Hand-over after the visit to a cassette-cleaning service. They work inside their customers' 200 mm wafer fabs, and build and maintain their own equipment.

They need a free-standing batch wafer exchanger: it moves all the wafers of a used cassette into a clean one at once. Today this is done wafer by wafer, with scratches and mix-ups.

What they told me:

- 25 wafers of 200 mm, 0.705 to 0.745 mm thick, 1.3 kg in all. SEMI cassettes with an open bottom, 25 pockets at 6.35 mm, up to 220 mm tall.
- Only the outer 4 mm of a wafer may be touched. They also want to take every second wafer, to split or merge batches.
- At most 25 s of machine movement per exchange; 100 exchanges a day, 250 days a year.
- Floor space 500 mm wide and 700 mm deep. Nothing, wafers included, above 1550 mm. The cassette stands 800 to 1050 mm above the floor.
- Up to 55 kg in all, so that two people can place it.
- 230 V, 150 W. No compressed air.
- The operator needs both hands for the cassette. Reaching in from the front must stop the movement, and nothing may press on a hand with more than 150 N.
- People lean on whatever projects over the loading place (150 N down) and knock it sideways (60 N). It must neither bend for good nor tip.
- In a power cut the wafers stay where they are, and one technician can free the machine without tools.
- Clean room, dry cassettes, surfaces wiped with water and alcohol. No grease or wear dust near the wafers.
- Their technicians repair on site with hand tools, and want wearing parts from the catalogue.

They plan 40 machines a year and aim at 9,000 euros each for parts and assembly. Processes and suppliers are ours to choose.

**Design reasoning**

## What the exchange asks for

The batch weighs 13 N, so the hard part is position and touch, not load. An exchange has four lift strokes. In 25 s, less some 3 s for holding and releasing, each stroke has about 5.5 s. The worst outside loads are 150 N down and 60 N sideways at the front of the machine.

## One cassette place, with the batch overhead

| Choice | Taken | Rejected, and why |
|---|---|---|
| Exchange | One nest; the batch waits overhead while the operator swaps cassettes | Two nests side by side: 2 x 190, plus 178 for the guard outside the deck, is 558 mm, over the 500 |
| Lift drive | Ball screw, 5 mm lead | Toothed belt on a 24-tooth pulley: at the 105 N force limit, 105 x 11.5 mm = 1.2 N m, all that the motor can hold at standstill |
| Holding | Two turning shafts, two combs on each | Sliding combs: every-second-wafer mode needs a second pair of slides |
| Retainer drive | One gear motor and reversing gears | Two motors: a second motor and output, against the cost aim |
| Front guard | Light curtain | Door: it takes a hand at every swap |

The cassette stands 925 mm above the floor. Held wafers have their lower edge at about 1189, which leaves 264 mm for a 220 mm cassette.

## Lifting through a wall

An 8 mm bulkhead parts the screw and guides from the wafers. Two 8 mm blades reach through 12 mm slots in it and carry combs up through the deck. The 295 mm stroke brings the batch almost 7 mm above its holding height, so the retainers close under it without rubbing.

The lifter weighs about 3.6 kg; its blades alone are 1.2 kg each. Batch and blades hang 187 to 197 mm in front of the guides, which makes 6.9 N m. The main 16 mm shaft runs in two dry liners, 135 mm between centres: 6.9 / 0.135 = 51 N each, or 51 / (16 x 17) = 0.19 MPa. An obstacle at the combs' front ends adds up to 92 N x 277 mm = 25 N m to the blades' 4.4, which makes 0.8 MPa until the lift stops. Dry liners need no grease and cost less than ball bushings. A 12 mm shaft stops rotation.

A full lift takes about 65 N: 48 N of weight and some 17 N of friction. At the 105 N limit below, the screw needs 105 x 5 / (2π x 0.9) = 93 N mm. The NEMA 23 stepper gives about 0.36 N m at 960 rpm, which is 80 mm/s. The 1 N m brake holds the 0.04 N m that the load puts on the screw.

## Giving way to a hand

Upward, the nut lifts the carriage through two springs, preloaded by 20 mm at 2.6 N/mm each: 105 N. Then a switch opens. Another 4 mm until the lift stands adds 21 N, so about 127 N, less the lifter's weight. Downward, the plate only rests on the nut, which drops away from it at an obstacle and opens a second switch. The obstacle then bears the lifter, the batch and two light springs: 35 + 13 + 30 = 78 N. A third switch, driven by a waisted sleeve on the nut, opens a second safety channel either way.

## Holding 25 wafers on two shafts

The shafts stand 116 mm to each side. Each has a fine comb for 25 wafers and, opposite, a comb with 13 long teeth for every second one. Open, the strips that clamp the combs leave 218 mm, 9 mm beside each wafer edge. Closed, the fine combs stand 64 degrees from upright and point at the wafers' centre. The load, 13 / (2 cos 64°) = 15 N a side, then runs through the shaft and makes no torque. It bends the 10 mm shaft by less than 0.1 mm over 278 mm.

The worm gear motor gives 0.5 N m; 26 : 52 teeth make 1 N m for both shafts, at 72 degrees a second. Its current is limited to 0.29 A, so a jam brings about 1.9 N m, or 60 N at a comb's tip. The worm holds without power. The far shaft's pulley has a clamp hub, which sets the phase between the shafts. An absolute encoder on each shaft must confirm the hold angle before the lift leaves a batch.

Slots are 3.2 mm deep: 0.80 wide in the lifter, 0.78 in the retainers. All combs sit on slotted holes and are set along the batch to one gauge.

## The frame that people lean on

Two 25 x 6 bars carry a crossbar and the shafts' front bearings. With all 150 N on one bar, the moment at its first screw is 150 x 291.5 = 43.7 N m, or 75 MPa beside the countersink. A 60 N knock bends both bars the thin way: 30 x 291.5 / 96 = 91 MPa. The crossbar lies within the stand's feet, so leaning down on it cannot tip the machine.

Outriggers under the legs spread the feet to 490 mm. When the machine starts to tip, two of them bear its 471 N: 235 x 49 = 11.5 N m each, or 64 MPa in the 30 x 6 bar.

A 60 N knock at the top of a curtain bar, 563 mm above its shoe, makes 34 N m. Bending and twist together come to about 175 MPa in the 6 mm shoe, under the 235 of its steel; a 4 mm shoe would see 294 from bending alone, and stay bent. But at the shoe's two screw holes only 21 mm of its width is left: there the knock makes 206 MPa across the plate and 31 in its plane, 237 in all. The shoe must be wider or thicker there.

## Materials and processes for 40 machines

No mould pays for 240 combs a year, so nothing is moulded.

| Pieces | Material | Process, and what it asks |
|---|---|---|
| Base, bulkhead, ribs, deck, blades, nest plate, head floor and front, drive plates | Aluminium 6061-T6 | Milled from plate; flat outlines, edge threads in a jig |
| Guide plates, carriage, nut plate | Aluminium 6061-T6 | Milled; fitted bores in one set-up |
| Guide and cam sleeves | Aluminium 6061-T6 | Turned |
| Cabinet, covers, hatches | Stainless 304, 1.2 and 1.5 mm | Laser cut; bent where needed |
| Head sides, side bars, crossbar | Stainless 304, 6 mm | Laser cut or sawn, polished |
| Stand | Stainless 304 tube, 30 x 30 x 1.5; outriggers of 30 x 6 bar | Sawn, welded |
| Combs, nest rails | PPSU | Milled; comb slots sawn |
| Retainer and jack shafts, collars, pinion | Stainless 303 | Ground, turned, hobbed |
| Gears | Brass C360 | Hobbed |
| Curtain brackets | Steel S235 | Laser cut, bent, powder coated |

Aluminium keeps the mass down: the base plate weighs 2.7 kg, and would weigh 7.8 in steel.

Bought: ball screw, guide shafts, liners, bearings, belts, motors, brake, encoders, sensors, curtain, safety relay and 24 V supply.

## Cables

The head's leads rise inside the column and pass a 40 x 16 gate in the head's floor. The two safety channels reach the carriage in an energy chain. Plugs are shared only by leads with the same pin-out, so a wrong one damages nothing; leads of one kind could still be swapped, so each needs a label with its socket's name at the plug, which isn't in the model yet.

## Building and repairing it

The lift, head, deck and stand are built as separate groups. Lift, deck and head go onto the base plate, bulkhead and ribs; the shell slides on after them and carries none of them. Retainer belts run behind the rear drive plate and come off once their idler is out. A front hatch opens onto fuse, relay, board and lift motor. For a power cut, a rear hatch on two thumb screws uncovers the brake's lever and a hand wheel: 5 mm a turn, 59 turns for the full stroke. A second hatch like it, in the head's rear, uncovers the knob on the retainers' worm.

## Check against the brief

- **Wafers and cassette:** met for 25 pockets at 6.35 mm and 220 mm height. Leaning 0.705 wafers should stay about 1.3 mm apart; to be tested. Thinner reclaimed wafers (0.68) would nearly touch.
- **Edge contact:** met, 3.2 mm of the 4 allowed.
- **Every second wafer:** met as drawn: 13 long teeth hold them, and the others pass the combs' roots with about 116 - 100 - 15 = 1 mm to spare; to be tested.
- **Time:** met, 14.8 s of lifting and at most 3.2 s of turning, which leaves 7 of the 25 s for ramps.
- **Duty:** to be tested; the liners run about 30 km a year.
- **Space:** met as drawn, 490 x 633 mm; about 1440 mm high at the curtain bars, and 1396 at the raised batch. Standing the bars further out, as below, makes it 695 deep: within the 700 only if stopping takes no more than 0.1 s, which must be measured. Cassette height met, 925 mm.
- **Mass:** met. The pieces add up to about 48 kg of the 55, without the curtain's longer arms, plate and guard below, so weigh the first machine. The tipping sums below take only 41 kg, to be safe.
- **Power:** 24 x (1.2 + 0.29 + 0.4 + 1.5) + 10 = 91 W on the 24 V side. The 150 W are met by calculation, as a switched supply is well over 91 / 150 = 61% efficient; to be measured at the mains. No air: met.
- **Hands free, stop from the front:** hands free met; the stop is missed for a fast hand, and for one above the field. The bars have 14 mm resolution and a 500 mm field, which ends at about 1400 mm, just above the raised batch; a 300 mm field would end at 1200, and a hand above it would stop nothing. A hand over the batch still stops nothing, and the sides have no beams either. Where there are none, the force limits protect, but for a hand from the front that doesn't meet the need: a fixed guard from the top of the field back over the batch, below 1550 mm and strong enough to lean on, has to be added. And the beams stand only 108 mm before the combs, 54 ms for a hand at 2 m/s, and stopping takes up to 0.1 s. A fast hand arrives first. The bars must stand 2 m/s x 0.1 s = 200 mm before the combs: 92 mm further out on new arms, with a clear plate over the 150 mm gap to the deck, both strong enough to lean on, while the stand and the spare cable coiled on it draw in 30 mm behind. Measure the stopping time first: each 0.01 s over the 0.1 moves the bars out by another 20 mm. Then the arms, the plate, the guard, the shorter stand and the cables' way have to be worked out. The model doesn't have them yet; no machine goes out without them.
- **150 N on a hand:** met by calculation for the lift, 127 N up, 78 down; to be tested. The retainers press with 60 N at a comb's tip, but with 1.9 / 0.0125 = 152 N at the edge of its clamp strip: missed there, so their current limit must come down.
- **Leaning and knocks:** strength met by calculation, except at the curtain shoes' screw holes; the curtain bars' own threaded feet are to be tested. With the outriggers, tipping starts at 402 x 245 / 1246 = 79 N, and at 402 x 245 / 1440 = 68 N at the top of the curtain bars; to be tested. The legs alone would give 402 x 196 / 1246 = 63 N, a thin margin over 60, and only 55 N at the bars' top. Leaning down on these bars, 40 mm before the feet as drawn and 132 mm once they stand further out, makes at most 150 x 132 = 20 N m; the weight lies behind the batch's middle and holds at least 402 x 148 = 59 N m. Where IEC 61010-1 applies, the site must strap the stand.
- **Power cut:** met for the wafers, which stay held, for the lift, which is wound clear by hand, and for the retainers. Their worm cannot be driven back from the combs, so its own shaft carries a knob: 64 x 2 x 100 / 360 = 36 turns open the fine combs, and 64 the long-toothed ones. It may be turned only with the lifter wound up under a held batch, and a label on its hatch must say so, which is still to be drawn. The motor may cost more for it.
- **Clean room:** wall, dry liners and wipeable surfaces serve it; particles to be tested. Three points are open: the retainers' front liners wear unshielded 30 mm from the first wafer, and need a cover; the ball screw needs a clean-room grease, as its wall has slots; alcohol can craze the acrylic column window, which needs another material. The deck's comb windows are not sealed, so cassettes must be dry.
- **Repair:** met for hand tools, partly missed for wearing parts: bearings, liners and belts come from the catalogue, but the combs, the gears and the ball screw's ends are made to order. To ask the service: will spares of these from our stock do?
- **Cost:** not costed, so the 9,000 euros are not shown; parts and assembly have to be priced. One retainer motor, dry liners and no moulds serve it.

design.py (build123d, millimetres) builds the pieces and their assembly, and ends with product, the parts list, where each made piece names the folder of its shop programs. Its other words: bodies: what moves as one, the first standing still; joins: how the copies of a body hold; joints: a tree, each at 0 in the pose drawn; stops: copies that meet at the end of a range; couples: gears, screws, belts and cables; followers: pushed along until they touch; springs: their two ends; cables: drawn only; order: each copy with the way it comes from, and how far; show: about six seconds of the product at work; carries: the load of its use; yearly: how many are made in a year; spec: the ratings, loads, sizes and flows of such a product; drives: what moves each axis; tools: tool points with their payload. Part 1 of 5:

FILE: design.py
"""Batch wafer exchanger for 25 wafers of 200 mm, on its stand, with its safety light curtain.

x runs from the operator to the column, y = 0 is the plane of symmetry, x = 0 the middle of the batch.
Plates are modelled lying flat, z through their thickness, and are stood up in the assembly.
"""
import cmath
import math
from functools import cache

from build123d import *


# ---------------------------------------------------------------- the batch (SEMI 200 mm cassette: 25 pockets at 6.35)
SLOTS, SLOT_PITCH = 25, 6.35
SLOT_W, SLOT_DEEP, SLOT_MOUTH, SLOT_ENTRY = 0.8, 3.2, 3.2, 60  # a 0.725 wafer leans under 1 degree, and only its outer 3.2 mm is touched
HOLD_W, HOLD_ENTRY = 0.78, 90  # the retainers' slots, sawn to +-0.02: a 0.745 wafer goes in, and two of 0.705 that lean together stay 1.3 apart
BATCH_KG = 1.3

# ---------------------------------------------------------------- shop standards
PITCH = {2: 0.4, 3: 0.5, 4: 0.7, 5: 0.8, 6: 1, 8: 1}  # M8 is the sensors' fine thread
CLEARANCE = {2: 2.4, 3: 3.4, 4: 4.5, 5: 5.5, 6: 6.6}
COUNTERBORE = {3: 6, 4: 7.5}
LEAD_IN = 0.5
FIT = 0.02  # a dowel's or bearing's hole is finished this much under to press, or over to slip
PLATE = 8  # the aluminium tooling plate of the structure
SKIN, COVER = 1.2, 1.5  # stainless sheet of the cabinet and head, and of the column and rear
BEND_R = 1.5
EDGE = 1  # chamfer of the polished head sides and side bars
EDGE_BREAK = 0.25  # of the cut edges that a hand meets. The covers' blanks get it on both faces from a flap wheel; only the outer face's is drawn
COMB_TRIM = 1.5  # every comb's screw holes are slots this long: it is set along x to a gauge in the nest

# ---------------------------------------------------------------- stand
TUBE, TUBE_WALL, TUBE_R = 30, 1.5, 2
STAND_X, STAND_L, STAND_W, STAND_H = 138, 572, 392, 467
BRACE_Z = 58
FEET_W, OUTRIGGER_T, PAD_T = 490, 6, 3  # the legs alone, 392 apart, would let a 63 N knock tip the machine
LEG_L = STAND_H - TUBE - OUTRIGGER_T - PAD_T
INNER_L, INNER_W = STAND_L - 2 * TUBE, STAND_W - 2 * TUBE
MESH_T, MESH_HOLE, MESH_PITCH, MESH_COUNT = 2, 5.5, 9, (54, 40)
MESH_ROW = MESH_PITCH * math.sin(math.radians(60))
MESH_Z = STAND_H - TUBE_R
FOOT_COLUMNS, FOOT_ROWS = (0, 35), (2, 37)  # the holes through which the machine's feet are screwed down

# ---------------------------------------------------------------- cabinet, deck and column
FOOT_H = 15
BASE_Z = MESH_Z + FOOT_H + PLATE  # top of the base plate: the lift's heights count from here
FRONT_X, FACE_X, REAR_X = -149, 155, 231  # cabinet's front, column's and head's face, rear of cabinet and column
CABINET_W, COLUMN_W = 336, 242
KNEE_H, SHOULDER_H, SLOPE_IN = 352, 404, 52  # both shoulders and the front run in under the deck, which sheds spills onto them
COLUMN_FOOT_H = KNEE_H + (CABINET_W - COLUMN_W) / 2  # where the shoulders meet the column
HATCH_W, HATCH_L, HATCH_H, HATCH_LAP = 290, 255, 137, 15  # over the fuse, relay, board and lift motor
HATCH_SCREWS, CLINCH_HOLE = [(y, v) for y in (-138, 138) for v in (-110, 0, 110)], 5.4
RELEASE_AT, RELEASE_OPENING, RELEASE_HATCH = (25, 568), (120, 60), (156, 72)  # behind the brake's lever and the hand wheel
RELEASE_SCREWS = [(y, 0) for y in (-70, 70)]
SHELL_LIP = 20
BASE_FRONT, BASE_W = FRONT_X + 3, 330
BASE_REAR = REAR_X - COVER
DECK_H = 405
DECK_Z = BASE_Z + DECK_H + PLATE
DECK_FRONT, DECK_W = -130, 238
DECK_NOTCH_W, DECK_NOTCH_DEEP = 11, 12  # too narrow for a finger
COLUMN_H, NOTCH_W, NOTCH_H = 607, 112, 58
PANE_W, PANE_L, PANE_T, PANE_H = 142, 74, 3, 578  # the black window behind the notch
PANE_SCREWS = [(y, v) for y in (-64, 64) for v in (-22, 22)]
CORD_NOTCH_H, CORD_NOTCH_D = 470, 14
COLUMN_SCREWS = [(-77, 587), (77, 587), (-97, 501), (97, 501), (0, 535)]
RATING_W, RATING_L, RATING_T, RATING_H = 64, 49, 0.5, 505
SHELL_SCREWS_X, SHELL_SCREWS_Y = (-100, 40, 180), 156
POST, POSTS = 16, [(-82, -70), (-82, 70)]
BULKHEAD_X, BULKHEAD_W, BULKHEAD_H = FACE_X + COVER, 236, 610
RIB_X = BULKHEAD_X + PLATE
RIB_W, RIB_Y, RIB_H = BASE_REAR - RIB_X, 112, 664
RIB_SCREWS_H, RIB_TOP_SCREWS, RIB_DOWEL, RIB_FOOT_SCREW = (40, 215, 390, 565), (14, 51), 32, 45
REAR_SCREWS_H, COLUMN_REAR_SCREWS_H = (22, 190, 350), (430, 590)
BULKHEAD_SCREWS_Y, BULKHEAD_DOWELS_Y = (-112, -48, 48, 112), (-32, 32)
DECK_SCREWS_Y = (-95, -22, 22, 95)
CABLE_GATE_Y, CABLE_GATE_W, BELT_GATE_W, GATE_H = 82, 44, 40, 26

# ---------------------------------------------------------------- lift
STROKE = 295
SCREW_X, SCREW_D, SCREW_LEAD = 197, 12, 5
GUIDE_Y, MAIN_D, SECOND_D = 70, 16, 12
GUIDE_PLATE_W, GUIDE_PLATE_REAR, GUIDE_SCREWS_Y = 176, 25, (-75, -25, 25, 75)
LOWER_H, LOWER_T, UPPER_H, UPPER_T = 32, 15, 518, 12
GUIDE_SEAT = 12
GUIDE_H = LOWER_H + LOWER_T - GUIDE_SEAT
GUIDE_L = UPPER_H + UPPER_T - GUIDE_H
BEARING, TOP_BEARING = (10, 13.8, 22, 6), (8, 12.5, 22, 7)  # 6900 and 608: bore, inner ring, outside, width
BEARING_LIP = 18
CAP, CAP_T, CAP_HOLE = 40, 3, 17
CAP_SCREWS = [(x, y) for x in (-14, 14) for y in (-14, 14)]
SPACER_L = 5
BUFFER_D, BUFFER_L = 26, 12
CARRIAGE_H, CARRIAGE_T, CARRIAGE_R = 60, 40, 4
CARRIAGE_FRONT, CARRIAGE_REAR, CARRIAGE_NEAR, CARRIAGE_FAR = -29, 21, -85, 90
SLEEVE_L, SLEEVE_D, SLEEVE_SEAT = 150, 30, 26
LINER_WALL, LINER_FLANGE, MAIN_LINER_L, SECOND_LINER_L, END_LINER_L = 1, 1, 17, 15, 7
NUT_D, NUT_L, NUT_FLANGE, NUT_FLATS, NUT_FLANGE_T, NUT_PCD = 24, 40, 40, 30, 10, 32
NUT_SCREWS = [(NUT_PCD / 2 * math.cos(math.radians(a)), NUT_PCD / 2 * math.sin(math.radians(a))) for a in (45, 135, 225, 315)]
NUT_PLATE_W, NUT_PLATE_FRONT, NUT_PLATE_REAR = 76, -20, 29
SPRING_Y, SPRING_D, SPRING_WIRE, SPRING_COILS, SPRING_FREE = 30, 10, 1.4, 20, 72  # going up, the pair gives way at 105 N; a full lift takes 65 N
STRIPPER_D, STRIPPER_L = 6, 60
SPRING_L = STRIPPER_L - PLATE
OVERLOAD_TRAVEL, OVERLOAD_STOPS = 8, [(-13, y) for y in (-SPRING_Y, SPRING_Y)]  # from full speed, the lift stands within 4 mm
# Going down, the nut plate only rests on the nut's flange: an obstacle bears the lifter's weight and the drop springs' 19 to 30 N, under 80 N in all
DROP_SPRING_D, DROP_WIRE, DROP_COILS, DROP_FREE = 6.5, 0.7, 20, 48
DROP_TRAVEL, DROP_PIN_D, DROP_PIN_L, DROP_SWITCH_Y, DROP_SWITCH_H = 10, 4, 40, 17.5, 13
DROP_SPRING_L = DROP_PIN_L - NUT_FLANGE_T
SWITCH_SCREWS_Y, SWITCH_T, SWITCH_DROP, PLUNGER_Y, PLUNGER_TRAVEL = (-4.75, 4.75), 6.4, 8.2, -2.5, 0.8
PLUNGER_X = CARRIAGE_REAR + SWITCH_T / 2
SWITCH_TOP = 7.3  # from a switch's screws to the face that its plunger leaves
# The cam switch's plunger lies in the waist of a sleeve on the nut: 2.3 mm of the nut's travel, up or down, force its contact open
CAM_D, CAM_L, CAM_SEAT, CAM_PLAY, CAM_BORE = 28, 25, 8, 0.05, 14
WAIST_AT, WAIST_DEEP, WAIST_ROOT, WAIST_SLOPE = 13, 1.8, 1.2, 30
CAM_H = NUT_L - NUT_FLANGE_T - CAM_SEAT  # this height, and the cam switch's, count from the carriage's top
CAM_SWITCH_X, CAM_SWITCH_H, CAM_PLUNGER_D, CAM_PLUNGER_L = -CAM_D / 2 - 0.3 - SWITCH_TOP, CAM_H + WAIST_AT, 3, 12
ANGLE_T, ANGLE_W, ANGLE_FOOT, ANGLE_H, ANGLE_EAR, ANGLE_EAR_H = 2, 8, 26, 45, 4, 24  # the cam switch's bracket
ANGLE_SCREWS = [(CARRIAGE_FRONT + ANGLE_W / 2, y) for y in (-14, -24)]
CHAIN_Y, CHAIN_H, CHAIN_GATE_D, CHAIN_GATE_H = 99, 190, 14, 231  # the energy chain hangs between the bulkhead and an ear of the carriage
LINK_L, LINK_W, LINK_H, LINK_FLOOR, LINK_SCREWS = 18, 12, 10, 3, (5, 13)
EAR_T, EAR_Y = 10, CHAIN_Y + LINK_W / 2 + 1
MAGNET_D, MAGNET_L = 6, 3
HALL_H = (CARRIAGE_H + CARRIAGE_T / 2 + 2, CARRIAGE_H + CARRIAGE_T / 2 + STROKE - 2)
BLADE_Y, BLADE_W, BLADE_TOP, BLADE_GROOVE, BLADE_SCREWS_H = 40, 148, 409, 14, (7, 33)
BLADE_SCREW_SUNK, BLADE_PLAY = 9, 0.5  # the groove's play is all on its outer side
# Two side screws draw each blade onto its groove's inner flank, which is square within 0.02: the plate's thickness and the holes' play don't lean it
BLADE_SIDE_X, BLADE_SIDE_H = CARRIAGE_FRONT + BLADE_GROOVE / 2, (14, 26)
BLADE_L, BLADE_END = BLADE_TOP - CARRIAGE_H, SCREW_X + CARRIAGE_FRONT + BLADE_GROOVE
COMB_L = 159
LIFT_COMB_W, LIFT_COMB_H, LIFT_COMB_SLOPE, LIFT_COMB_SKIRT, LIFT_COMB_RAMP = 20, 16, 24, 16, 5
LIFT_COMB_SCREWS_X, LIFT_COMB_SCREW_DROP, LIFT_COMB_RECESS, LIFT_COMB_SUNK = (-55, 0, 55), 6, 7.5, 2.5
BELT_PITCH, BELT_W = 3, 9  # HTD 3M
PULLEY_L, PULLEY_HUB, PULLEY_FLANGE = 20.2, 7.5, 1.2
BELT_MIDDLE = (PULLEY_L + PULLEY_HUB) / 2
LIFT_TEETH, LIFT_BELT_TEETH, PULLEY_H = 24, 80, 24
MOTOR_X = SCREW_X - (LIFT_BELT_TEETH - LIFT_TEETH) * BELT_PITCH / 2
MOTOR, MOTOR_L, MOTOR_PILOT = 56.4, 56, 38.1  # NEMA 23 face
MOTOR_SCREWS = [(x * 47.14 / 2, y * 47.14 / 2) for x in (-1, 1) for y in (-1, 1)]
MOTOR_SPACER, MOTOR_PLATE_T, MOTOR_PLATE = 25, 6, (62, 92)
MOTOR_SPACERS = [(x, y) for x in (-20, 20) for y in (-38, 38)]
BRAKE_D, BRAKE_L, BRAKE_FLANGE = 56, 32, 3
BRAKE_SCREWS = [(24 * math.cos(math.radians(a)), 24 * math.sin(math.radians(a))) for a in (90, 210, 330)]
KEY_H = UPPER_H + UPPER_T + BRAKE_FLANGE + 5
YOKE_H, YOKE_TURN, YOKE_PIN, LEVER_L, LEVER_LIFT = 22, 45, 4, 62, 6  # the brake's hand release
WHEEL_H, WHEEL_D, WHEEL_L, WHEEL_HUB, WHEEL_HUB_L = UPPER_H + UPPER_T + BRAKE_L + 2, 40, 18, 18, 8
RING_D, READER_Y = 32, -16.5
READER_SCREWS = [(x, READER_Y - 17) for x in (-14, 14)]

# ---------------------------------------------------------------- cassette nest
WINDOW_L, WINDOW_W = 166, 23
NEST_X, NEST_L, NEST_W, NEST_T, NEST_R = 2, 200, 190, 6, 20
NEST_WINDOW = (170, 120)
NEST_FOOT, NEST_FOOT_W, NEST_FOOT_H, NEST_FOOT_SCREWS_Y = 14, 90, 14, (-32, 32)
NEST_PIN_X, NEST_PIN_PLAY, THUMB_H = 91, 0.5, 8
NEST_PINS_D = (4, 5)  # front and rear: the nest goes on one way round only
NEST_FOOT_X = (NEST_L - NEST_FOOT) / 2
NEST_Z = DECK_Z + NEST_FOOT_H + NEST_T
RAIL_X, RAIL_Y, RAIL_L, RAIL_W, RAIL_H = 9, 53, 148, 41, 13
LEDGE_W, LEDGE_H, RAIL_CHAMFER = 7, 4, 3
LEDGE_GAP, LEDGE_NOTCH, LEDGE_NOTCH_X = 26, 20, -51
SEAT_EYES = [(RAIL_X + s * LEDGE_NOTCH_X, s * (RAIL_Y + 5)) for s in (-1, 1)]  # look up through the notches at the cassette's runners
# Plate and rail stand clear of each sensor's whole face, also with the rail set right in; the undercut's roof is 5 beyond the runner
EYE_BAY_Y, UNDERCUT_D, UNDERCUT_Y, UNDERCUT_H = 65, 16, 4, 9
LOCATOR_D, LOCATOR_L, LOCATOR_H = 4, 16, 5  # for the centre notches of a SEMI 200 mm cassette's runners, under its middle pocket
RAIL_SLOTS_X, RAIL_SLOT_Y, RAIL_SLOT_TRAVEL, RAIL_RECESS, RAIL_RECESS_DEEP, RAIL_SCREW_Y = (-24.5, 24.5), 23.5, 12, 11, 4, 81
CENTRE_L, CENTRE_W, CENTRE_T, CENTRE_SPACER = 110, 54, 4, 15
CENTRE_SCREWS = [(x, y) for x in (-12, 12) for y in (-13, 13)]
CENTRE_POCKET, CENTRE_POCKET_X, CENTRE_POCKET_DEEP = (30, 12), -29, 1.5

# ---------------------------------------------------------------- head and frame; heights count from the retainer shafts
SHAFT_Z, SHAFT_Y, SHAFT_D = 1233.5, 116, 10
HEAD_W, HEAD_D, HEAD_TOP, HEAD_BOTTOM, HEAD_SIDE_T, HEAD_R = 330, 137, 44.5, -134.5, 6, 6
HEAD_INNER = HEAD_W - 2 * HEAD_SIDE_T
FLOOR_T = 10
FLOOR_V = BASE_Z + RIB_H + FLOOR_T / 2 - SHAFT_Z
COVER_REAR = HEAD_D - 1
FLOOR_D = COVER_REAR - SKIN - PLATE
FLOOR_FRONT_SCREWS_Y, FLOOR_SIDE_SCREWS, FLOOR_REAR_SCREWS_Y = (-91.5, 0, 91.5), (32, 63.5, 95), (-106, 106)
FLOOR_GATE, FLOOR_GATE_AT = (40, 16), (34, -97)
EDGE_SCREWS_V, TOP_SCREWS_Y = (21.5, -54.5), (-106, 106)
EYES_V = (36.5, -56.5)  # wafer sensors: the upper sees what the retainers hold, the lower what passes on the lifter
PLUG_D, PLUG_AT = 20, (95, -100)
BUSH_D, BUSH_FLANGE, BUSH_FLANGE_T, BUSH_BORE = 14, 17, 1.5, 10.2
BUSH_L, BUSH_BARB = 9.5, 0.35  # it snaps behind the plate
BAR_H, BAR_T, BAR_FRONT, BAR_L = 25, 6, -122, 382
BAR_SCREWS, BAR_HOLES_X, BAR_END_SCREW, BAR_END_SCREWS_V = (17.5, 80), (90, 113), 3.5, (-8.5, 8.5)
BLOCK_W, BLOCK_T, BLOCK_SCREWS = 36, 9, (-13, 13)
MIDDLE_W, MIDDLE_T, MIDDLE_SCREWS = 26, 5, (-7, 7)
COMB_T, COMB_REACH, TOOTH_W, TOOTH_ROOT, TOOTH_ROOT_R = 6, 32, 4, 15, 3.5
STRIP_L, STRIP_H, STRIP_T = 102, 25, 4
STRIP_SCREWS, BACKING_SCREWS = [(x, v) for x in (-38, 38) for v in (-9, 9)], [(-25, 0), (25, 0)]  # through the combs, and into the shaft
STRIP_GAP = 0.3  # the clamp strip clears the shaft, and bears on the two combs alone
HOLD_FINE, HOLD_LONG = -64, 116  # near shaft's angles at which a comb points at the wafers' centre

# ---------------------------------------------------------------- retainer drive
DRIVE_X, DRIVE_GAP = FACE_X + PLATE, 50
DRIVE_IN, DRIVE_OUT = DRIVE_X + PLATE, DRIVE_X + PLATE + DRIVE_GAP  # the inner faces of the two drive plates
DRIVE_W, DRIVE_H, DRIVE_EAR, DRIVE_EAR_H = 300, 44, 48, 68
DRIVE_DOWELS_V = (-28.5, 28.5)
SPACER_Y, SPACER_W, SPACER_H, SPACER_SCREWS_V, SPACER_DOWEL = 88, 12, 29, (-9.5, 9.5), 6
MODULE, GEAR_TEETH, PINION_TEETH, GEAR_FACE, BACKLASH = 1, 52, 26, 8, 0.1
GEAR_L, GEAR_HUB, PINION_L, PINION_HUB, PINION_BORE = 19, 22, 14, 16, 6
GEAR_CLOCK = 90 / GEAR_TEETH  # a quarter pitch, so that two like gears mesh with their set screws up
JACK_Y, PINION_V = MODULE * GEAR_TEETH / 2, -MODULE * (GEAR_TEETH + PINION_TEETH) / 2
DRIVE_TEETH, DRIVE_BELT_TEETH, PULLEY_SPACER = 40, 102, 8
DRIVE_PULLEY_X = DRIVE_OUT + BEARING[3] + PULLEY_SPACER  # behind the rear plate: the belts come off with nothing but their idlers
IDLER_D, IDLER_FLANGE, IDLER_L, IDLER_SLEEVE, IDLER_SPACER, IDLER_SLOT = 20, 25, 14, 8, 5, 5
BELT_BACK, BELT_DIP = 0.8, math.radians(22.25)  # the back's height over the pitch line; the slope of the upper run, down to the idler
IDLER_Y, IDLER_REACH = (SHAFT_Y + JACK_Y) / 2, DRIVE_TEETH * BELT_PITCH / (2 * math.pi) + IDLER_D / 2 + BELT_BACK
BELT_RUN = (SHAFT_Y - IDLER_Y - IDLER_REACH * math.sin(BELT_DIP)) / math.cos(BELT_DIP)
IDLER_V = IDLER_REACH * math.cos(BELT_DIP) - BELT_RUN * math.sin(BELT_DIP)
COLLAR_D, COLLAR_L, NOSE_D, NOSE_L, COLLAR_PIN = 20, 8, 13.5, 1, 3
SEAT_D, RUNNING_D = SHAFT_D + 0.01, SHAFT_D - 0.04  # ground m5 for the front bearing, and e7 for the bushes
TAIL_D, SLIP_BORE = SHAFT_D - 0.01, SHAFT_D + 0.03  # g6 behind it, where everything slips on
SEAT_FROM, SEAT_TO, TAIL_L = -BEARING[3] - 1, 1, 84  # these places on a shaft count from the collar's nose
COLLAR_PIN_AT, FLAT_DEEP, FLAT_L = (COLLAR_L + NOSE_L) / 2, 0.5, 10
SHAFT_FRONT = BAR_FRONT + BAR_T + 1
TRACK_D, TRACK_W, TRACK_HUB, TRACK_L = 24.5, 8, 18, 16  # the magnetic ring of each retainer's absolute encoder
TRACK_X = DRIVE_OUT - NOSE_L - TRACK_L
PICKUP_Y, PICKUP_T, PICKUP_L, PICKUP_GAP, PICKUP_SCREWS_V = 141, 10, 26, 0.25, (-9.5, 9.5)
TRACK_SCREW_AT, PULLEY_FLAT_AT = (TRACK_L - TRACK_W) / 2, 80
JACK_FLATS, RETAINER_FLATS = (44, PULLEY_FLAT_AT), (TRACK_X + TRACK_SCREW_AT - DRIVE_IN, PULLEY_FLAT_AT)
DRIVE_HUB, CLAMP_SLIT, CLAMP_SCREW_AT = 28, 1, (4, 9, 3.25)
MOUNT_T, MOUNT_SCREWS = 3, [(JACK_Y - 18, -16.5), (JACK_Y + 30, -16.5)]
WORM_SCREWS = [(x, y) for x in (-25, 8) for y in (-9, 9)]
KNOB_D, KNOB_L, KNOB_HATCH_AT = 22, 11, (0, PINION_V)  # the retainers' hand release, behind a hatch in the head's rear

# ---------------------------------------------------------------- light curtain
CURTAIN_X, CURTAIN_Y, CURTAIN_Z = -188, 185, 876
CURTAIN, CURTAIN_L, CURTAIN_BASE, CURTAIN_THREAD = 30, 537, 6, 24  # the field ends just above the raised batch
ARM_ANGLE, ARM_GAP, ARM_L, ARM_W, ARM_T, ARM_DROP, ARM_SCREWS = 48, 30, 104, 32, 6, 53, (75, 94)
SHOE_T, SHOE_RING, SHOE_SCREW_DROP, SHOE_SCREWS = 6, 42, 20, (-8, 8)  # at 4 thick, a 60 N knock at the bar's top would bend it for good
BRACKET_BEND = 1.25  # inside radius over thickness
BOX_W, BOX_H, BOX_T, BOX_LID, BOX_Z = 180, 225, 68, 11, 640
BOX_GROOVE_X, BOX_GROOVE_L, BOX_SEAM = 50, 205, 4
BOX_SCREWS = [(y, v) for y in (-75, 75) for v in (-95, 95)]
GLANDS_Y, GLAND_X, GLAND_H, OUTLET_Y, OUTLET_H = (-40, 10), 27, 26, -62, 15
TIE_MOUNT, TIE_MOUNTS_X, TIE_MOUNT_DOWN, RAIL_TIE_X = 19, (-62, 214), 17, -43

# ---------------------------------------------------------------- electrics
SUPPLY_AT, SUPPLY_SIZE = (15, 105), (159, 97, 30)
SUPPLY_SCREWS = [(x, y) for x in (-58.5, 58.5) for y in (-38.5, 38.5)]
SUPPLY_SCREW_IN = 2  # a screw that enters the supply deeper can touch live parts
DRIVER_AT, DRIVER_SIZE, DRIVER_SCREWS = (-20, 0), (118, 75, 34), [(-56, 0), (56, 0)]
RELAY_AT, RELAY_SIZE, DIN_SCREWS = (-113, 0), (22.5, 99, 114), [(-22, 0), (22, 0)]
FUSE_SIZE = (6.2, 61.5, 62.5)
FUSE_X = RELAY_AT[0] - (RELAY_SIZE[0] + FUSE_SIZE[0]) / 2  # next to the hatch
EARTHS_AT = [(150, 141), (120, 124), (120, 157)]  # the inlet's, the rear cover's and the shell's lead; the anodising is masked here
STUD_H, STUD_X, STUD_FLANGE, TOOTHED_T, TAG_T = 130, 205, 1, 0.5, 0.8
BOARD_AT, BOARD_L, BOARD_W, BOARD_T, STANDOFF = (5, -108), 136, 96, 1.6, 10
BOARD_SCREWS = [(x, y) for x in (-63, 0, 63) for y in (-43, 43)]
BOARD_Z = BASE_Z + STANDOFF + BOARD_T
POWER_SOCKET_H = 20
SENSOR_TAIL, CASSETTE_NOSE = 21, PLATE + CENTRE_SPACER + CENTRE_T - 1
POWER_SOCKETS = {"supply": (-18, 40), "motor rail": (-38, 40)}
HARNESS = ["upper eye", "brake", "encoder", "lower eye", "near angle", "retainer", "far angle"]  # the leads that go up the column
BUTTONS, NEST_LEADS = ["start", "mode", "reset", "release"], ["far seat", "near seat", "cassette"]
SOCKETS = {"step": (14, 41), "low": (30, 41), "high": (46, 41), "relay 1": (-39, -41), "relay 2": (-21, -41), "channel 2": (21, -41), "channel 1": (37, -41),
           **{name: (10 * (k // 4) - 61, 27 - 18 * (k % 4)) for k, name in enumerate([*BUTTONS, *NEST_LEADS])},
           **{name: (61 - 10 * (k % 2), 27 - 18 * (k // 2)) for k, name in enumerate(HARNESS)}}
# JST headers with their plugs: pitch, length beyond the end pins, width, height, amperes. XA latches; PH carries the 5 V lines
SERIES = {"XH": (2.5, 4.9, 5.75, 10, 3), "XA": (2.5, 5, 6.4, 11, 3), "PH": (2, 3.9, 4.5, 8, 2)}
# name: series, pins, leads. Only leads with one pin-out share a plug, so none fits a socket where it would do harm
PLUGS = {"Brake plug": ("XH", 2, ["brake"]), "Sensor plug": ("XH", 3, ["low", "high", *NEST_LEADS, "upper eye", "lower eye"]),
         "Signal plug": ("XH", 4, ["start", "mode", "reset"]), "Release plug": ("XH", 5, ["release"]),
         "Retainer plug": ("XA", 2, ["retainer"]), "Second channel plug": ("XA", 3, ["channel 2"]), "First channel plug": ("XA", 4, ["channel 1"]),
         "First relay plug": ("XA", 5, ["relay 1"]), "Second relay plug": ("XA", 6, ["relay 2"]),
         "Encoder plug": ("PH", 4, ["encoder", "near angle", "far angle"]), "Step plug": ("PH", 5, ["step"])}
PLUG_OF = {name: plug for plug, (_, _, leads) in PLUGS.items() for name in leads}
INLET_Y, INLET_H, INLET_CUT = 141, 70, (27.5, 47.5)  # IEC C14 inlet
GROMMET_H, GROMMET_D = 12, 9
VENT, VENTS_H = (32, 4), range(160, 300, 12)
STOP_AT, BUTTONS_AT = (90, 295), [(30 - 40 * k, 295) for k in range(len(BUTTONS))]

UP, DOWN, REAR, FRONT, FAR, NEAR = (0, 0, 1), (0, 0, -1), (1, 0, 0), (-1, 0, 0), (0, 1, 0), (0, -1, 0)
SIDES = (-1, 1)
LOW = (Align.CENTER, Align.CENTER, Align.MIN)


# ================================================================ placing and feature helpers
def at(x, y, z, way=UP, x_dir=None):
    """A place whose z axis points the given way."""
    return Plane((x, y, z), x_dir=x_dir or (FAR if abs(way[0]) > 0.9 else REAR), z_dir=way).location


def across(x, y, z):
    """Stands a plate up across the machine: its x along y, its y up, its thickness to the rear."""
    return at(x, y, z, REAR)


def along(x, y, z):
    """Stands a plate up along the machine: its y up, its thickness toward -y."""
    return at(x, y, z, NEAR)


def shifted(points, by):
    return [(x + by[0], y + by[1]) for x, y in points]


def facing(way, points, z=None):
    """Places for holes whose mouths face this way."""
    return Locations(*[at(*(p if z is None else (*p, z)), way) for p in points])


def span(x0, x1, y0, y1, radius=0, mode=Mode.ADD):
    """A rectangle of the current sketch, given by its sides."""
    with Locations(((x0 + x1) / 2, (y0 + y1) / 2)):
        if radius:
            RectangleRounded(abs(x1 - x0), abs(y1 - y0), radius, mode=mode)
        else:
            Rectangle(abs(x1 - x0), abs(y1 - y0), mode=mode)


def turned(*profile):
    """A body of revolution about z from its (radius, z) corners."""
    with BuildPart() as body:
        with BuildSketch(Plane.XZ):
            Polygon(*profile, align=None)
        revolve(axis=Axis.Z)
    return body.part


def bent(points, thickness, radius):
    """The section of a bent sheet from its outside corners, which turn to the left."""
    with BuildSketch() as section:
        with BuildLine():
            FilletPolyline(*points, radius=radius + thickness)
            offset(amount=thickness, side=Side.LEFT)
        make_face()
    return section.sketch


def cut_edges(sheet, outward):
    """The rim and windows of a sheet's outer skin, which runs on through the bends from its largest face that looks outward. Round holes are left out."""
    skin, edges = [max((f for f in sheet.faces() if f.normal_at().dot(Vector(outward)) > 0.999), key=lambda f: f.area)], []
    for face in skin:
        for edge in face.edges().filter_by(lambda e: not e.is_closed):
            beyond = next(f for f in sheet.faces() if f != face and edge in f.edges())
            if beyond.normal_at(edge @ 0.5).dot(face.normal_at(edge @ 0.5)) < 0.999:
                edges.append(edge)
            elif beyond not in skin:
                skin.append(beyond)
    return edges


def clearance(m):
    Hole(CLEARANCE[m] / 2)


def countersunk(m):
    CounterSinkHole(CLEARANCE[m] / 2, 1.12 * m, counter_sink_angle=90)


def counterbored(m, depth):
    CounterBoreHole(CLEARANCE[m] / 2, COUNTERBORE[m] / 2, depth)


def blind(d, depth):
    """A drilled or reamed hole that ends in the drill's point."""
    add(turned((0, 0), (d / 2, 0), (d / 2, -depth), (0, -depth - 0.3 * d)), mode=Mode.SUBTRACT)


def tapped(m, depth=None, spare=3):
    """A thread at its major diameter: through, or blind and drilled spare pitches deeper."""
    if depth is None:
        Hole(m / 2)
    else:
        core, drilled = (m - PITCH[m]) / 2, depth + spare * PITCH[m]
        add(turned((0, 0), (m / 2, 0), (m / 2, -depth), (core, -depth), (core, -drilled), (0, -drilled - 0.6 * core)), mode=Mode.SUBTRACT)


def set_screw_hole(outside):
    """M4 from the current place, a hub's outside, in to its axis."""
    Cylinder(2, outside, align=(Align.CENTER, Align.CENTER, Align.MAX), mode=Mode.SUBTRACT)


def seat(d, depth=None):
    """A fitted bore with its lead-in."""
    CounterSinkHole(d / 2, d / 2 + LEAD_IN, depth, counter_sink_angle=90)


def slot_places(every=1):
    return [(k - (SLOTS - 1) / 2) * SLOT_PITCH for k in range(0, SLOTS, every)]


def wafer_slots(edge, width, angle, every=1):
    """Slots with a sloped entry, cut down from y = edge of the current sketch."""
    entry = (SLOT_MOUTH - width) / 2 / math.tan(math.radians(angle / 2))
    half = [(SLOT_MOUTH / 2, 0), (width / 2, -entry), (width / 2, -SLOT_DEEP)]
    with Locations(*[(x, edge) for x in slot_places(every)]):
        Polygon(*[(-x, y) for x, y in half], *half[::-1], align=None)


def involute_teeth(teeth):
    """The outline of a spur gear, 20 degree pressure angle, with a tooth on +x."""
    pitch_r = MODULE * teeth / 2
    base, root, tip = pitch_r * math.cos(math.radians(20)), pitch_r - 1.25 * MODULE, pitch_r + MODULE
    unwound = lambda r: math.tan(math.acos(min(base / r, 1))) - math.acos(min(base / r, 1))
    half = lambda r: (math.pi * MODULE / 2 - BACKLASH) / (2 * pitch_r) + unwound(pitch_r) - unwound(r)
    radii = [root + (tip - root) * k / 6 for k in range(7)]
    point = lambda r, a: (r * math.cos(a), r * math.sin(a))
    with BuildSketch() as outline:
        with BuildLine():
            for k in range(teeth):
                a, b = 2 * math.pi * k / teeth, 2 * math.pi * (k + 1) / teeth
                Spline(*[point(r, a - half(r)) for r in radii])
                RadiusArc(point(tip, a - half(tip)), point(tip, a + half(tip)), -tip)
                Spline(*[point(r, a + half(r)) for r in radii[::-1]])
                RadiusArc(point(root, a + half(root)), point(root, b - half(root)), -root)
        make_face()
    return outline.sketch


# ================================================================ stand
def square_tube(length, mitred=False):
    """Stainless square tube along x; its mitres slope in toward +y."""
    with BuildPart() as tube:
        with BuildSketch(Plane.YZ):
            RectangleRounded(TUBE, TUBE, TUBE_R)
            RectangleRounded(TUBE - 2 * TUBE_WALL, TUBE - 2 * TUBE_WALL, TUBE_R - TUBE_WALL, mode=Mode.SUBTRACT)
        extrude(amount=length / 2, both=True)
        if mitred:
            with BuildSketch():
                Trapezoid(length + 2, TUBE + 2, 45)
            extrude(amount=TUBE, both=True, mode=Mode.INTERSECT)
    return tube.part


def make_long_rail():
    return square_tube(STAND_L, mitred=True)


def make_short_rail():
    return square_tube(STAND_W, mitred=True)


def make_leg():
    return square_tube(LEG_L)


def make_outrigger():
    """Origin under the middle of its leg; it reaches out along +y. The hole vents the leg while it is welded."""
    with BuildPart() as plate:
        with BuildSketch():
            span(-TUBE / 2, TUBE / 2, -TUBE / 2, TUBE / 2 + (FEET_W - STAND_W) / 2, TUBE_R)
            Circle(2.5, mode=Mode.SUBTRACT)
        extrude(amount=OUTRIGGER_T)
    return plate.part


def make_end_brace():
    return square_tube(INNER_W)


def make_middle_brace():
    return square_tube(INNER_L)


def mesh_holes():
    columns, rows = MESH_COUNT
    return [((i - (columns - 1) / 2 + (j % 2 - 0.5) / 2) * MESH_PITCH, (j - (rows - 1) / 2) * MESH_ROW) for j in range(rows) for i in range(columns)]


def foot_places():
    return shifted([mesh_holes()[j * MESH_COUNT[0] + i] for i in FOOT_COLUMNS for j in FOOT_ROWS], (STAND_X, 0))


def make_perforated_top():
    rim = Wire.make_rect(INNER_L, INNER_W)
    holes = [Wire.make_circle(MESH_HOLE / 2, Plane((x, y, 0))) for x, y in mesh_holes()]
    with BuildPart() as top:
        extrude(Face(rim, holes), amount=MESH_T, dir=UP, clean=False)
    return top.part


# ================================================================ cabinet
SEAM, HIP = 0.4, 0.9  # root gap of the upright welds; set-back of the sloping ones, whose inner edges meet
SLOPE, SLOPE_L = math.atan2(SLOPE_IN, SHOULDER_H - KNEE_H), math.hypot(SLOPE_IN, SHOULDER_H - KNEE_H)
COLUMN_NOTCH = 6.2  # in each shoulder; its edge stays under the column cover's


def make_near_side():
    """Origin on the outside, at the front edge, level with the top of the base plate."""
    shoulder = Plane((0, 0, KNEE_H), x_dir=REAR, z_dir=(0, -math.cos(SLOPE), math.sin(SLOPE)))
    corners = [(SLOPE_IN, SHOULDER_H), (0, KNEE_H), (0, -PLATE - SKIN), (SHELL_LIP, -PLATE - SKIN)]
    with BuildPart() as side:
        extrude(Plane.YZ * bent(corners, SKIN, BEND_R), amount=REAR_X - FRONT_X, dir=REAR)
        with BuildSketch(shoulder):  # the hip, welded corner to corner with the front's slope, and the notch for the column
            Polygon((0, SKIN), (2 * HIP, SKIN), (SLOPE_IN + HIP, SLOPE_L), (0, SLOPE_L), align=None)
            span(FACE_X - FRONT_X, REAR_X - FRONT_X, SLOPE_L - COLUMN_NOTCH, SLOPE_L)
        extrude(amount=-SKIN, mode=Mode.SUBTRACT)
        with facing(DOWN, [(x - FRONT_X, CABINET_W / 2 - SHELL_SCREWS_Y) for x in SHELL_SCREWS_X], -PLATE - SKIN):
            Hole(CLEARANCE[4] / 2, SKIN)
        chamfer([e for e in cut_edges(side.part, NEAR) if e.center().Z < KNEE_H or e.center().X > SLOPE_IN], EDGE_BREAK)  # the hip stays square for its weld
    return side.part


def make_far_side():
    with BuildPart() as side:
        add(make_near_side())
        mirror(about=Plane.XZ, mode=Mode.REPLACE)
    return side.part


def make_front_panel():
    """Origin in the middle of the outside, level with the top of the base plate."""
    half = CABINET_W / 2 - SKIN - SEAM
    slope = Plane((0, 0, KNEE_H), x_dir=NEAR, z_dir=(-math.cos(SLOPE), 0, math.sin(SLOPE)))
    with BuildPart() as panel:
        extrude(Plane.XZ * bent([(SLOPE_IN, SHOULDER_H), (0, KNEE_H), (0, BEND_R - PLATE)], SKIN, BEND_R), amount=half, both=True)
        with BuildSketch(slope):
            Polygon((half, SKIN), (half, SLOPE_L), (CABINET_W / 2 - SLOPE_IN - HIP, SLOPE_L), align=None)
            mirror(about=Plane.YZ)
        extrude(amount=-SKIN, mode=Mode.SUBTRACT)
        with BuildSketch(Plane(across(0, 0, HATCH_H))):
            RectangleRounded(HATCH_W - 2 * HATCH_LAP, HATCH_L - 2 * HATCH_LAP, 10)
            with Locations(*HATCH_SCREWS):
                Circle(CLINCH_HOLE / 2)
        extrude(amount=SKIN, mode=Mode.SUBTRACT)
        with facing(FRONT, [(0, *STOP_AT)]):  # 22 mm stop button
            Hole(22.3 / 2, SKIN)
        with facing(FRONT, [(0, *p) for p in BUTTONS_AT]):  # 19 mm push buttons
            Hole(19.2 / 2, SKIN)
        chamfer([e for e in cut_edges(panel.part, FRONT) if e.center().Z < KNEE_H or abs(e.center().Y) < SLOPE_IN], EDGE_BREAK)  # the hips stay square for their welds
    return panel.part


def make_hatch():
    with BuildPart() as hatch:
        with BuildSketch():
            RectangleRounded(HATCH_W, HATCH_L, 6)
        extrude(amount=SKIN)
        with Locations(*HATCH_SCREWS):
            clearance(4)
        chamfer(cut_edges(hatch.part, DOWN), EDGE_BREAK)
    return hatch.part


def make_rear_cover():
    half, narrow, top = CABINET_W / 2 - SKIN - 0.3, COLUMN_W / 2 - SKIN - 0.3, COLUMN_FOOT_H - 1
    with BuildPart() as cover:
        with BuildSketch():
            Polygon((-half, -PLATE + 0.5), (half, -PLATE + 0.5), (half, KNEE_H - 1), (narrow, top), (-narrow, top), (-half, KNEE_H - 1), align=None)
            with Locations((INLET_Y, INLET_H)):
                RectangleRounded(*INLET_CUT, 1, mode=Mode.SUBTRACT)
            with Locations((OUTLET_Y, GROMMET_H)):
                Circle(GROMMET_D / 2, mode=Mode.SUBTRACT)
            with Locations(*[(s * INLET_Y, h) for s in SIDES for h in VENTS_H]):
                SlotOverall(*VENT, mode=Mode.SUBTRACT)
        extrude(amount=COVER)
        with Locations(*[(s * RIB_Y, h) for s in SIDES for h in REAR_SCREWS_H]):
            clearance(3)
        with Locations(*shifted(BOX_SCREWS, (0, BOX_Z - BASE_Z))):
            clearance(4)
        chamfer(cut_edges(cover.part, UP), EDGE_BREAK)
    return cover.part


def make_base_plate():
    with BuildPart() as base:
        with BuildSketch():
            span(BASE_FRONT, BASE_REAR, -BASE_W / 2, BASE_W / 2, 4)
        extrude(amount=PLATE)
        with Locations(*foot_places()):
            tapped(5)
        with Locations(*[(x, s * SHELL_SCREWS_Y) for x in SHELL_SCREWS_X for s in SIDES], *shifted(MOTOR_SPACERS, (MOTOR_X, 0)),
                       *shifted(DRIVER_SCREWS, DRIVER_AT), *shifted(DIN_SCREWS, RELAY_AT), *EARTHS_AT):
            tapped(4)
        with Locations(*shifted(BOARD_SCREWS, BOARD_AT)):
            tapped(3)
        with Locations(*[(BULKHEAD_X + PLATE / 2, y) for y in BULKHEAD_DOWELS_Y]):
            Hole((4 - FIT) / 2)
        with facing(DOWN, POSTS, 0):
            countersunk(6)
        with facing(DOWN, [(BULKHEAD_X + PLATE / 2, y) for y in BULKHEAD_SCREWS_Y] + [(RIB_X + RIB_FOOT_SCREW, s * RIB_Y) for s in SIDES], 0):
            countersunk(4)
        with facing(DOWN, shifted(SUPPLY_SCREWS, SUPPLY_AT), 0):
            countersunk(3)
    return base.part


def make_post():
    with BuildPart() as post:
        Box(DECK_H, POST, POST)
        with Locations(at(DECK_H / 2, 0, 0, REAR), at(-DECK_H / 2, 0, 0, FRONT)):
            tapped(6, 15)
    return post.part


def make_bulkhead():
    """The wall between the wafers and the lift's drive; z = 0 is its front."""
    with BuildPart() as wall:
        with BuildSketch():
            span(-BULKHEAD_W / 2, BULKHEAD_W / 2, 0, BULKHEAD_H)
            span(-NOTCH_W / 2 - 1, NOTCH_W / 2 + 1, COLUMN_H - NOTCH_H - 1, BULKHEAD_H + 10, 6, Mode.SUBTRACT)
            for y, wide in ((-CABLE_GATE_Y, CABLE_GATE_W), (0, BELT_GATE_W), (CABLE_GATE_Y, CABLE_GATE_W)):
                span(y - wide / 2, y + wide / 2, -10, GATE_H, 6, Mode.SUBTRACT)
            with Locations(*[(s * BLADE_Y, CARRIAGE_H + (CARRIAGE_T + STROKE) / 2) for s in SIDES]):
                SlotOverall(CARRIAGE_T + STROKE + 12, PLATE + 4, rotation=90, mode=Mode.SUBTRACT)
            with Locations((CHAIN_Y, CHAIN_GATE_H)):
                Circle(CHAIN_GATE_D / 2, mode=Mode.SUBTRACT)
        extrude(amount=PLATE)
        with facing(DOWN, [(s * RIB_Y, h) for s in SIDES for h in RIB_SCREWS_H]
                    + [(y, h) for y in GUIDE_SCREWS_Y for h in (LOWER_H + LOWER_T / 2, UPPER_H + UPPER_T / 2)], 0):
            countersunk(4)
        with Locations(*[(y, DECK_H + PLATE / 2) for y in DECK_SCREWS_Y]):
            clearance(4)
        with Locations(*COLUMN_SCREWS, *shifted(PANE_SCREWS, (0, PANE_H)), *[(CHAIN_Y, CHAIN_H + h) for h in LINK_SCREWS]):
            tapped(3)
        with Locations(*[(-GUIDE_Y, h) for h in HALL_H]):
            tapped(8)
        with facing(NEAR, [(y, 0) for y in BULKHEAD_SCREWS_Y], PLATE / 2):
            tapped(4, 10)
        with facing(NEAR, [(y, 0) for y in BULKHEAD_DOWELS_Y], PLATE / 2):
            blind(4 + FIT, 11)
    return wall.part


def make_column_rib():
    with BuildPart() as rib:
        with BuildSketch():
            span(0, RIB_W, 0, RIB_H)
            for low in (60, 235, 450):
                span(17, RIB_W - 17, low, low + 135, 10, Mode.SUBTRACT)
        extrude(amount=PLATE)
        with Locations(*[(SCREW_X + BLADE_SIDE_X - RIB_X, CARRIAGE_H + h) for h in BLADE_SIDE_H]):  # the blades' side screws and their key go through here
            Hole(COUNTERBORE[4] / 2)
        with facing(FRONT, [(0, h) for h in RIB_SCREWS_H], PLATE / 2):
            tapped(4, 10)
        with facing(REAR, [(RIB_W, h) for h in REAR_SCREWS_H + COLUMN_REAR_SCREWS_H], PLATE / 2):
            tapped(3, 8)
        with facing(NEAR, [(RIB_FOOT_SCREW, 0)], PLATE / 2):
            tapped(4, 10)
        with facing(FAR, [(x, RIB_H) for x in RIB_TOP_SCREWS], PLATE / 2):
            tapped(4, 12)
        with facing(FAR, [(RIB_DOWEL, RIB_H)], PLATE / 2):
            blind(4 - FIT, 9)
    return rib.part


def arm_point(side, distance):
    """A point on the middle line of a curtain arm, so far in from the curtain bar."""
    return CURTAIN_X + distance * math.cos(math.radians(ARM_ANGLE)), side * (CURTAIN_Y - distance * math.sin(math.radians(ARM_ANGLE)))


def make_deck():
    with BuildPart() as deck:
        with BuildSketch() as outline:
            span(DECK_FRONT, BULKHEAD_X, -DECK_W / 2, DECK_W / 2)
            fillet(outline.vertices().group_by(Axis.X)[0], 3)
            with Locations((FACE_X, 0)):
                SlotOverall(2 * DECK_NOTCH_DEEP, DECK_NOTCH_W, mode=Mode.SUBTRACT)
            with Locations(*[(0, s * BLADE_Y) for s in SIDES]):
                RectangleRounded(WINDOW_L, WINDOW_W, 4, mode=Mode.SUBTRACT)
        extrude(amount=PLATE)
        with facing(UP, POSTS, PLATE):
            countersunk(6)
        with Locations(*[arm_point(s, ARM_GAP + d) for s in SIDES for d in ARM_SCREWS]):
            tapped(5)
        with Locations(*shifted(CENTRE_SCREWS, (RAIL_X, 0))):
            tapped(3)
        with Locations((RAIL_X, 0), *SEAT_EYES):
            tapped(8)
        for s, d in zip(SIDES, NEST_PINS_D):
            with Locations((NEST_X + s * NEST_PIN_X, 0)):
                Hole((d - FIT) / 2)
        with facing(REAR, [(BULKHEAD_X, y) for y in DECK_SCREWS_Y], PLATE / 2):
            tapped(4, 10)
    return deck.part


def make_column_cover():
    """Origin in the middle of the face, level with the top of the base plate. With the nest off and the lifter up, it slides off forward."""
    deep, half, foot = REAR_X - FACE_X, COLUMN_W / 2, COLUMN_FOOT_H + 2
    with BuildPart() as cover:
        extrude(Plane.XY.offset(foot) * bent([(deep, half), (0, half), (0, -half), (deep, -half)], COVER, BEND_R), amount=COLUMN_H - foot, dir=UP)
        with BuildSketch(Plane.YZ):
            span(-NOTCH_W / 2, NOTCH_W / 2, COLUMN_H - NOTCH_H, COLUMN_H + 5, 1)
            with Locations(*COLUMN_SCREWS):
                Circle(CLEARANCE[3] / 2)
        extrude(amount=COVER, mode=Mode.SUBTRACT)
        with BuildSketch(Plane.YZ):  # the face and its bends end over the deck; the sides go down beside it
            span(-half, half, foot, DECK_H + PLATE + 0.5)
        extrude(amount=COVER + BEND_R + 0.5, mode=Mode.SUBTRACT)
        with facing(NEAR, [(deep, -half, CORD_NOTCH_H)]):
            Hole(CORD_NOTCH_D / 2, COVER)
        chamfer(cut_edges(cover.part, FRONT), EDGE_BREAK)
    return cover.part

def make_column_rear_cover():
    with BuildPart() as cover:
        with BuildSketch():
            span(-COLUMN_W / 2 + COVER + 0.3, COLUMN_W / 2 - COVER - 0.3, COLUMN_FOOT_H - 0.5, BULKHEAD_H, 1.5)
            with Locations(RELEASE_AT):
                RectangleRounded(*RELEASE_OPENING, 10, mode=Mode.SUBTRACT)
                with Locations(*RELEASE_SCREWS):
                    Circle(CLINCH_HOLE / 2, mode=Mode.SUBTRACT)
        extrude(amount=COVER)
        with Locations(*[(s * RIB_Y, h) for s in SIDES for h in COLUMN_REAR_SCREWS_H]):
            clearance(3)
        chamfer(cut_edges(cover.part, UP), EDGE_BREAK)
    return cover.part


def make_release_hatch():
    """It comes off without a tool."""
    with BuildPart() as hatch:
        with BuildSketch():
            RectangleRounded(*RELEASE_HATCH, 6)
        extrude(amount=SKIN)
        with Locations(*RELEASE_SCREWS):
            clearance(4)
        chamfer(cut_edges(hatch.part, UP), EDGE_BREAK)
    return hatch.part


def make_column_window():
    with BuildPart() as pane:
        with BuildSketch():
            RectangleRounded(PANE_W, PANE_L, 3)
        extrude(amount=PANE_T)
        with Locations(*PANE_SCREWS):
            clearance(3)
    return pane.part


def make_rating_plate():
    with BuildPart() as plate:
        with BuildSketch():
            RectangleRounded(RATING_W, RATING_L, 2)
        extrude(amount=RATING_T)
    return plate.part


# ================================================================ lift; the guide plates, carriage and nut plate have the screw at their origin
def guide_plate(thickness):
    """The blank of both guide plates, with the screws that hold it to the bulkhead."""
    with BuildPart() as plate:
        with BuildSketch() as outline:
            span(RIB_X - SCREW_X, GUIDE_PLATE_REAR, -GUIDE_PLATE_W / 2, GUIDE_PLATE_W / 2)
            fillet(outline.vertices().group_by(Axis.X)[-1], 8)
        extrude(amount=thickness)
        with facing(FRONT, [(RIB_X - SCREW_X, y) for y in GUIDE_SCREWS_Y], thickness / 2):
            tapped(4, 10)
    return plate.part


def make_lower_plate():
    with BuildPart() as plate:
        add(guide_plate(LOWER_T))
        with Locations((0, 0, LOWER_T)):
            seat(BEARING[2] - FIT, 2 * BEARING[3])
            Hole(BEARING_LIP / 2)
        for y, d in ((GUIDE_Y, MAIN_D), (-GUIDE_Y, SECOND_D)):
            with Locations((0, y, LOWER_T)):
                seat(d + FIT, GUIDE_SEAT)
                clearance(6)  # to knock the shaft out
            with facing(REAR, [(GUIDE_PLATE_REAR, y, LOWER_T - GUIDE_SEAT / 2)]):
                set_screw_hole(GUIDE_PLATE_REAR)
        with Locations(*CAP_SCREWS):
            tapped(3)
    return plate.part


def make_upper_plate():
    with BuildPart() as plate:
        add(guide_plate(UPPER_T))
        with facing(DOWN, [(0, 0, 0)]):
            seat(TOP_BEARING[2] + FIT, TOP_BEARING[3] + 1)  # this bearing floats
            Hole(BEARING_LIP / 2)
        for y, d in ((GUIDE_Y, MAIN_D), (-GUIDE_Y, SECOND_D)):
            with facing(DOWN, [(0, y, 0)]):
                seat(d + FIT)
            with facing(REAR, [(GUIDE_PLATE_REAR, y, UPPER_T / 2)]):
                set_screw_hole(GUIDE_PLATE_REAR)
        with Locations(*BRAKE_SCREWS, *READER_SCREWS):
            tapped(3)
    return plate.part


def make_bearing_cap():
    with BuildPart() as cap:
        with BuildSketch():
            RectangleRounded(CAP, CAP, 4)
            Circle(CAP_HOLE / 2, mode=Mode.SUBTRACT)
        extrude(amount=CAP_T)
        with Locations(*CAP_SCREWS):
            clearance(3)
    return cap.part


def carriage_outline():
    with BuildSketch() as outline:
        span(CARRIAGE_FRONT, CARRIAGE_REAR, CARRIAGE_NEAR, CARRIAGE_FAR, CARRIAGE_R)
        span(CARRIAGE_REAR - EAR_T, CARRIAGE_REAR, 0, EAR_Y, 2)
        fillet(outline.vertices().sort_by_distance((CARRIAGE_REAR - EAR_T, CARRIAGE_FAR))[0], 8)
    return outline.sketch


def make_carriage():
    flank = BLADE_Y - PLATE / 2
    with BuildPart() as block:
        with BuildSketch():
            add(carriage_outline())
            RectangleRounded(NUT_FLATS + 4, NUT_FLANGE + 4, 8, mode=Mode.SUBTRACT)  # the nut's flange hangs in here
            for s in SIDES:  # grooves that locate the blades
                span(CARRIAGE_FRONT, CARRIAGE_FRONT + BLADE_GROOVE, s * flank, s * (flank + PLATE + BLADE_PLAY), mode=Mode.SUBTRACT)
        extrude(amount=CARRIAGE_T)
        with Locations(*[at(BLADE_SIDE_X, s * flank, h, (0, s, 0)) for s in SIDES for h in BLADE_SIDE_H]):
            tapped(4, 10)
            Cylinder(COUNTERBORE[4] / 2, EAR_Y, align=LOW, mode=Mode.SUBTRACT)
        with Locations((0, GUIDE_Y, CARRIAGE_T)):
            seat(SLEEVE_SEAT)
        with Locations((0, -GUIDE_Y, CARRIAGE_T)):
            seat(SECOND_D + 2 * LINER_WALL)
        with facing(UP, [(0, s * SPRING_Y) for s in SIDES] + OVERLOAD_STOPS, CARRIAGE_T):
            tapped(5, 12)
        with facing(REAR, [(CARRIAGE_REAR, s * BLADE_Y, h) for s in SIDES for h in BLADE_SCREWS_H]):
            counterbored(4, BLADE_SCREW_SUNK)
        with facing(FRONT, [(CARRIAGE_FRONT, -GUIDE_Y, CARRIAGE_T / 2)]):
            Hole(MAGNET_D / 2 + 0.05, MAGNET_L)
        with facing(REAR, [(CARRIAGE_REAR, y, CARRIAGE_T - SWITCH_DROP) for y in SWITCH_SCREWS_Y]):
            Hole(1, 6)  # M2, into the nut's pocket
        with facing(UP, ANGLE_SCREWS, CARRIAGE_T):
            tapped(3, 7)
        with facing(REAR, [(CARRIAGE_REAR, CHAIN_Y, h) for h in LINK_SCREWS]):
            Hole(1.5, EAR_T)  # M3
    return block.part


def waist_outline():
    r, root = CAM_D / 2, WAIST_ROOT / 2
    mouth = root + WAIST_DEEP / math.tan(math.radians(WAIST_SLOPE))
    return [(r, WAIST_AT - mouth), (r - WAIST_DEEP, WAIST_AT - root), (r - WAIST_DEEP, WAIST_AT + root), (r, WAIST_AT + mouth)]


def make_cam_sleeve():
    """It is glued over the ball nut's end, down to its own shoulder."""
    r, inside = CAM_D / 2, (NUT_D + CAM_PLAY) / 2
    return turned((inside + LEAD_IN, 0), (r, 0), *waist_outline(), (r, CAM_L), (CAM_BORE / 2, CAM_L), (CAM_BORE / 2, CAM_SEAT), (inside, CAM_SEAT), (inside, LEAD_IN))


def make_switch_bracket():
    """Origin on the screw's axis, level with the carriage's top. Its ear reaches over the nut plate."""
    face = -SWITCH_T / 2
    with BuildPart() as bracket:
        extrude(Plane.YZ.offset(CARRIAGE_FRONT) * bent([(face - ANGLE_FOOT, 0), (face, 0), (face, ANGLE_H)], ANGLE_T, ANGLE_T), amount=ANGLE_W + ANGLE_EAR, dir=REAR)
        with BuildSketch(Plane.XZ):
            span(CARRIAGE_FRONT + ANGLE_W, 0, -ANGLE_H, ANGLE_EAR_H, 1)
        extrude(amount=2 * ANGLE_FOOT, mode=Mode.SUBTRACT)
        with facing(UP, ANGLE_SCREWS, ANGLE_T):
            clearance(3)
        with facing(FAR, [(CAM_SWITCH_X, face, CAM_SWITCH_H + h) for h in SWITCH_SCREWS_Y]):
            Hole(1, ANGLE_T)  # M2
    return bracket.part


def sleeve_outline():
    seat_r, r = SLEEVE_SEAT / 2 + 0.02, SLEEVE_D / 2  # pressed into the carriage, 0.04 tight
    return [(seat_r - LEAD_IN, 0), (seat_r, LEAD_IN), (seat_r, CARRIAGE_T), (r, CARRIAGE_T), (r, SLEEVE_L - LEAD_IN), (r - LEAD_IN, SLEEVE_L)]


def make_guide_sleeve():
    with BuildPart() as sleeve:
        add(turned((0, 0), *sleeve_outline(), (0, SLEEVE_L)))
        with Locations(at(0, 0, 0, DOWN), at(0, 0, SLEEVE_L)):
            seat(MAIN_D + 2 * LINER_WALL)
    return sleeve.part


def make_nut_plate():
    with BuildPart() as plate:
        with BuildSketch():
            span(NUT_PLATE_FRONT, NUT_PLATE_REAR, -NUT_PLATE_W / 2, NUT_PLATE_W / 2, 6)
        extrude(amount=PLATE)
        with facing(DOWN, [(0, 0, 0)]):
            seat(NUT_D + 0.1)
        with Locations(*NUT_SCREWS):
            tapped(3)
        with Locations((PLUNGER_X, PLUNGER_Y)):  # for the screw that sets the overload switch
            tapped(4)
        with Locations((0, DROP_SWITCH_Y)):
            tapped(6)
        with Locations(*[(0, s * SPRING_Y) for s in SIDES]):
            Hole(STRIPPER_D / 2 + 0.1)
        with Locations(*OVERLOAD_STOPS):
            clearance(6)
    return plate.part


def coil_spring(d, wire, length):
    with BuildPart() as spring:
        Cylinder(d / 2, length, align=LOW)
        Hole(d / 2 - wire)
    return spring.part


def make_overload_spring():
    return coil_spring(SPRING_D, SPRING_WIRE, SPRING_L)


def make_drop_spring():
    return coil_spring(DROP_SPRING_D, DROP_WIRE, DROP_SPRING_L)
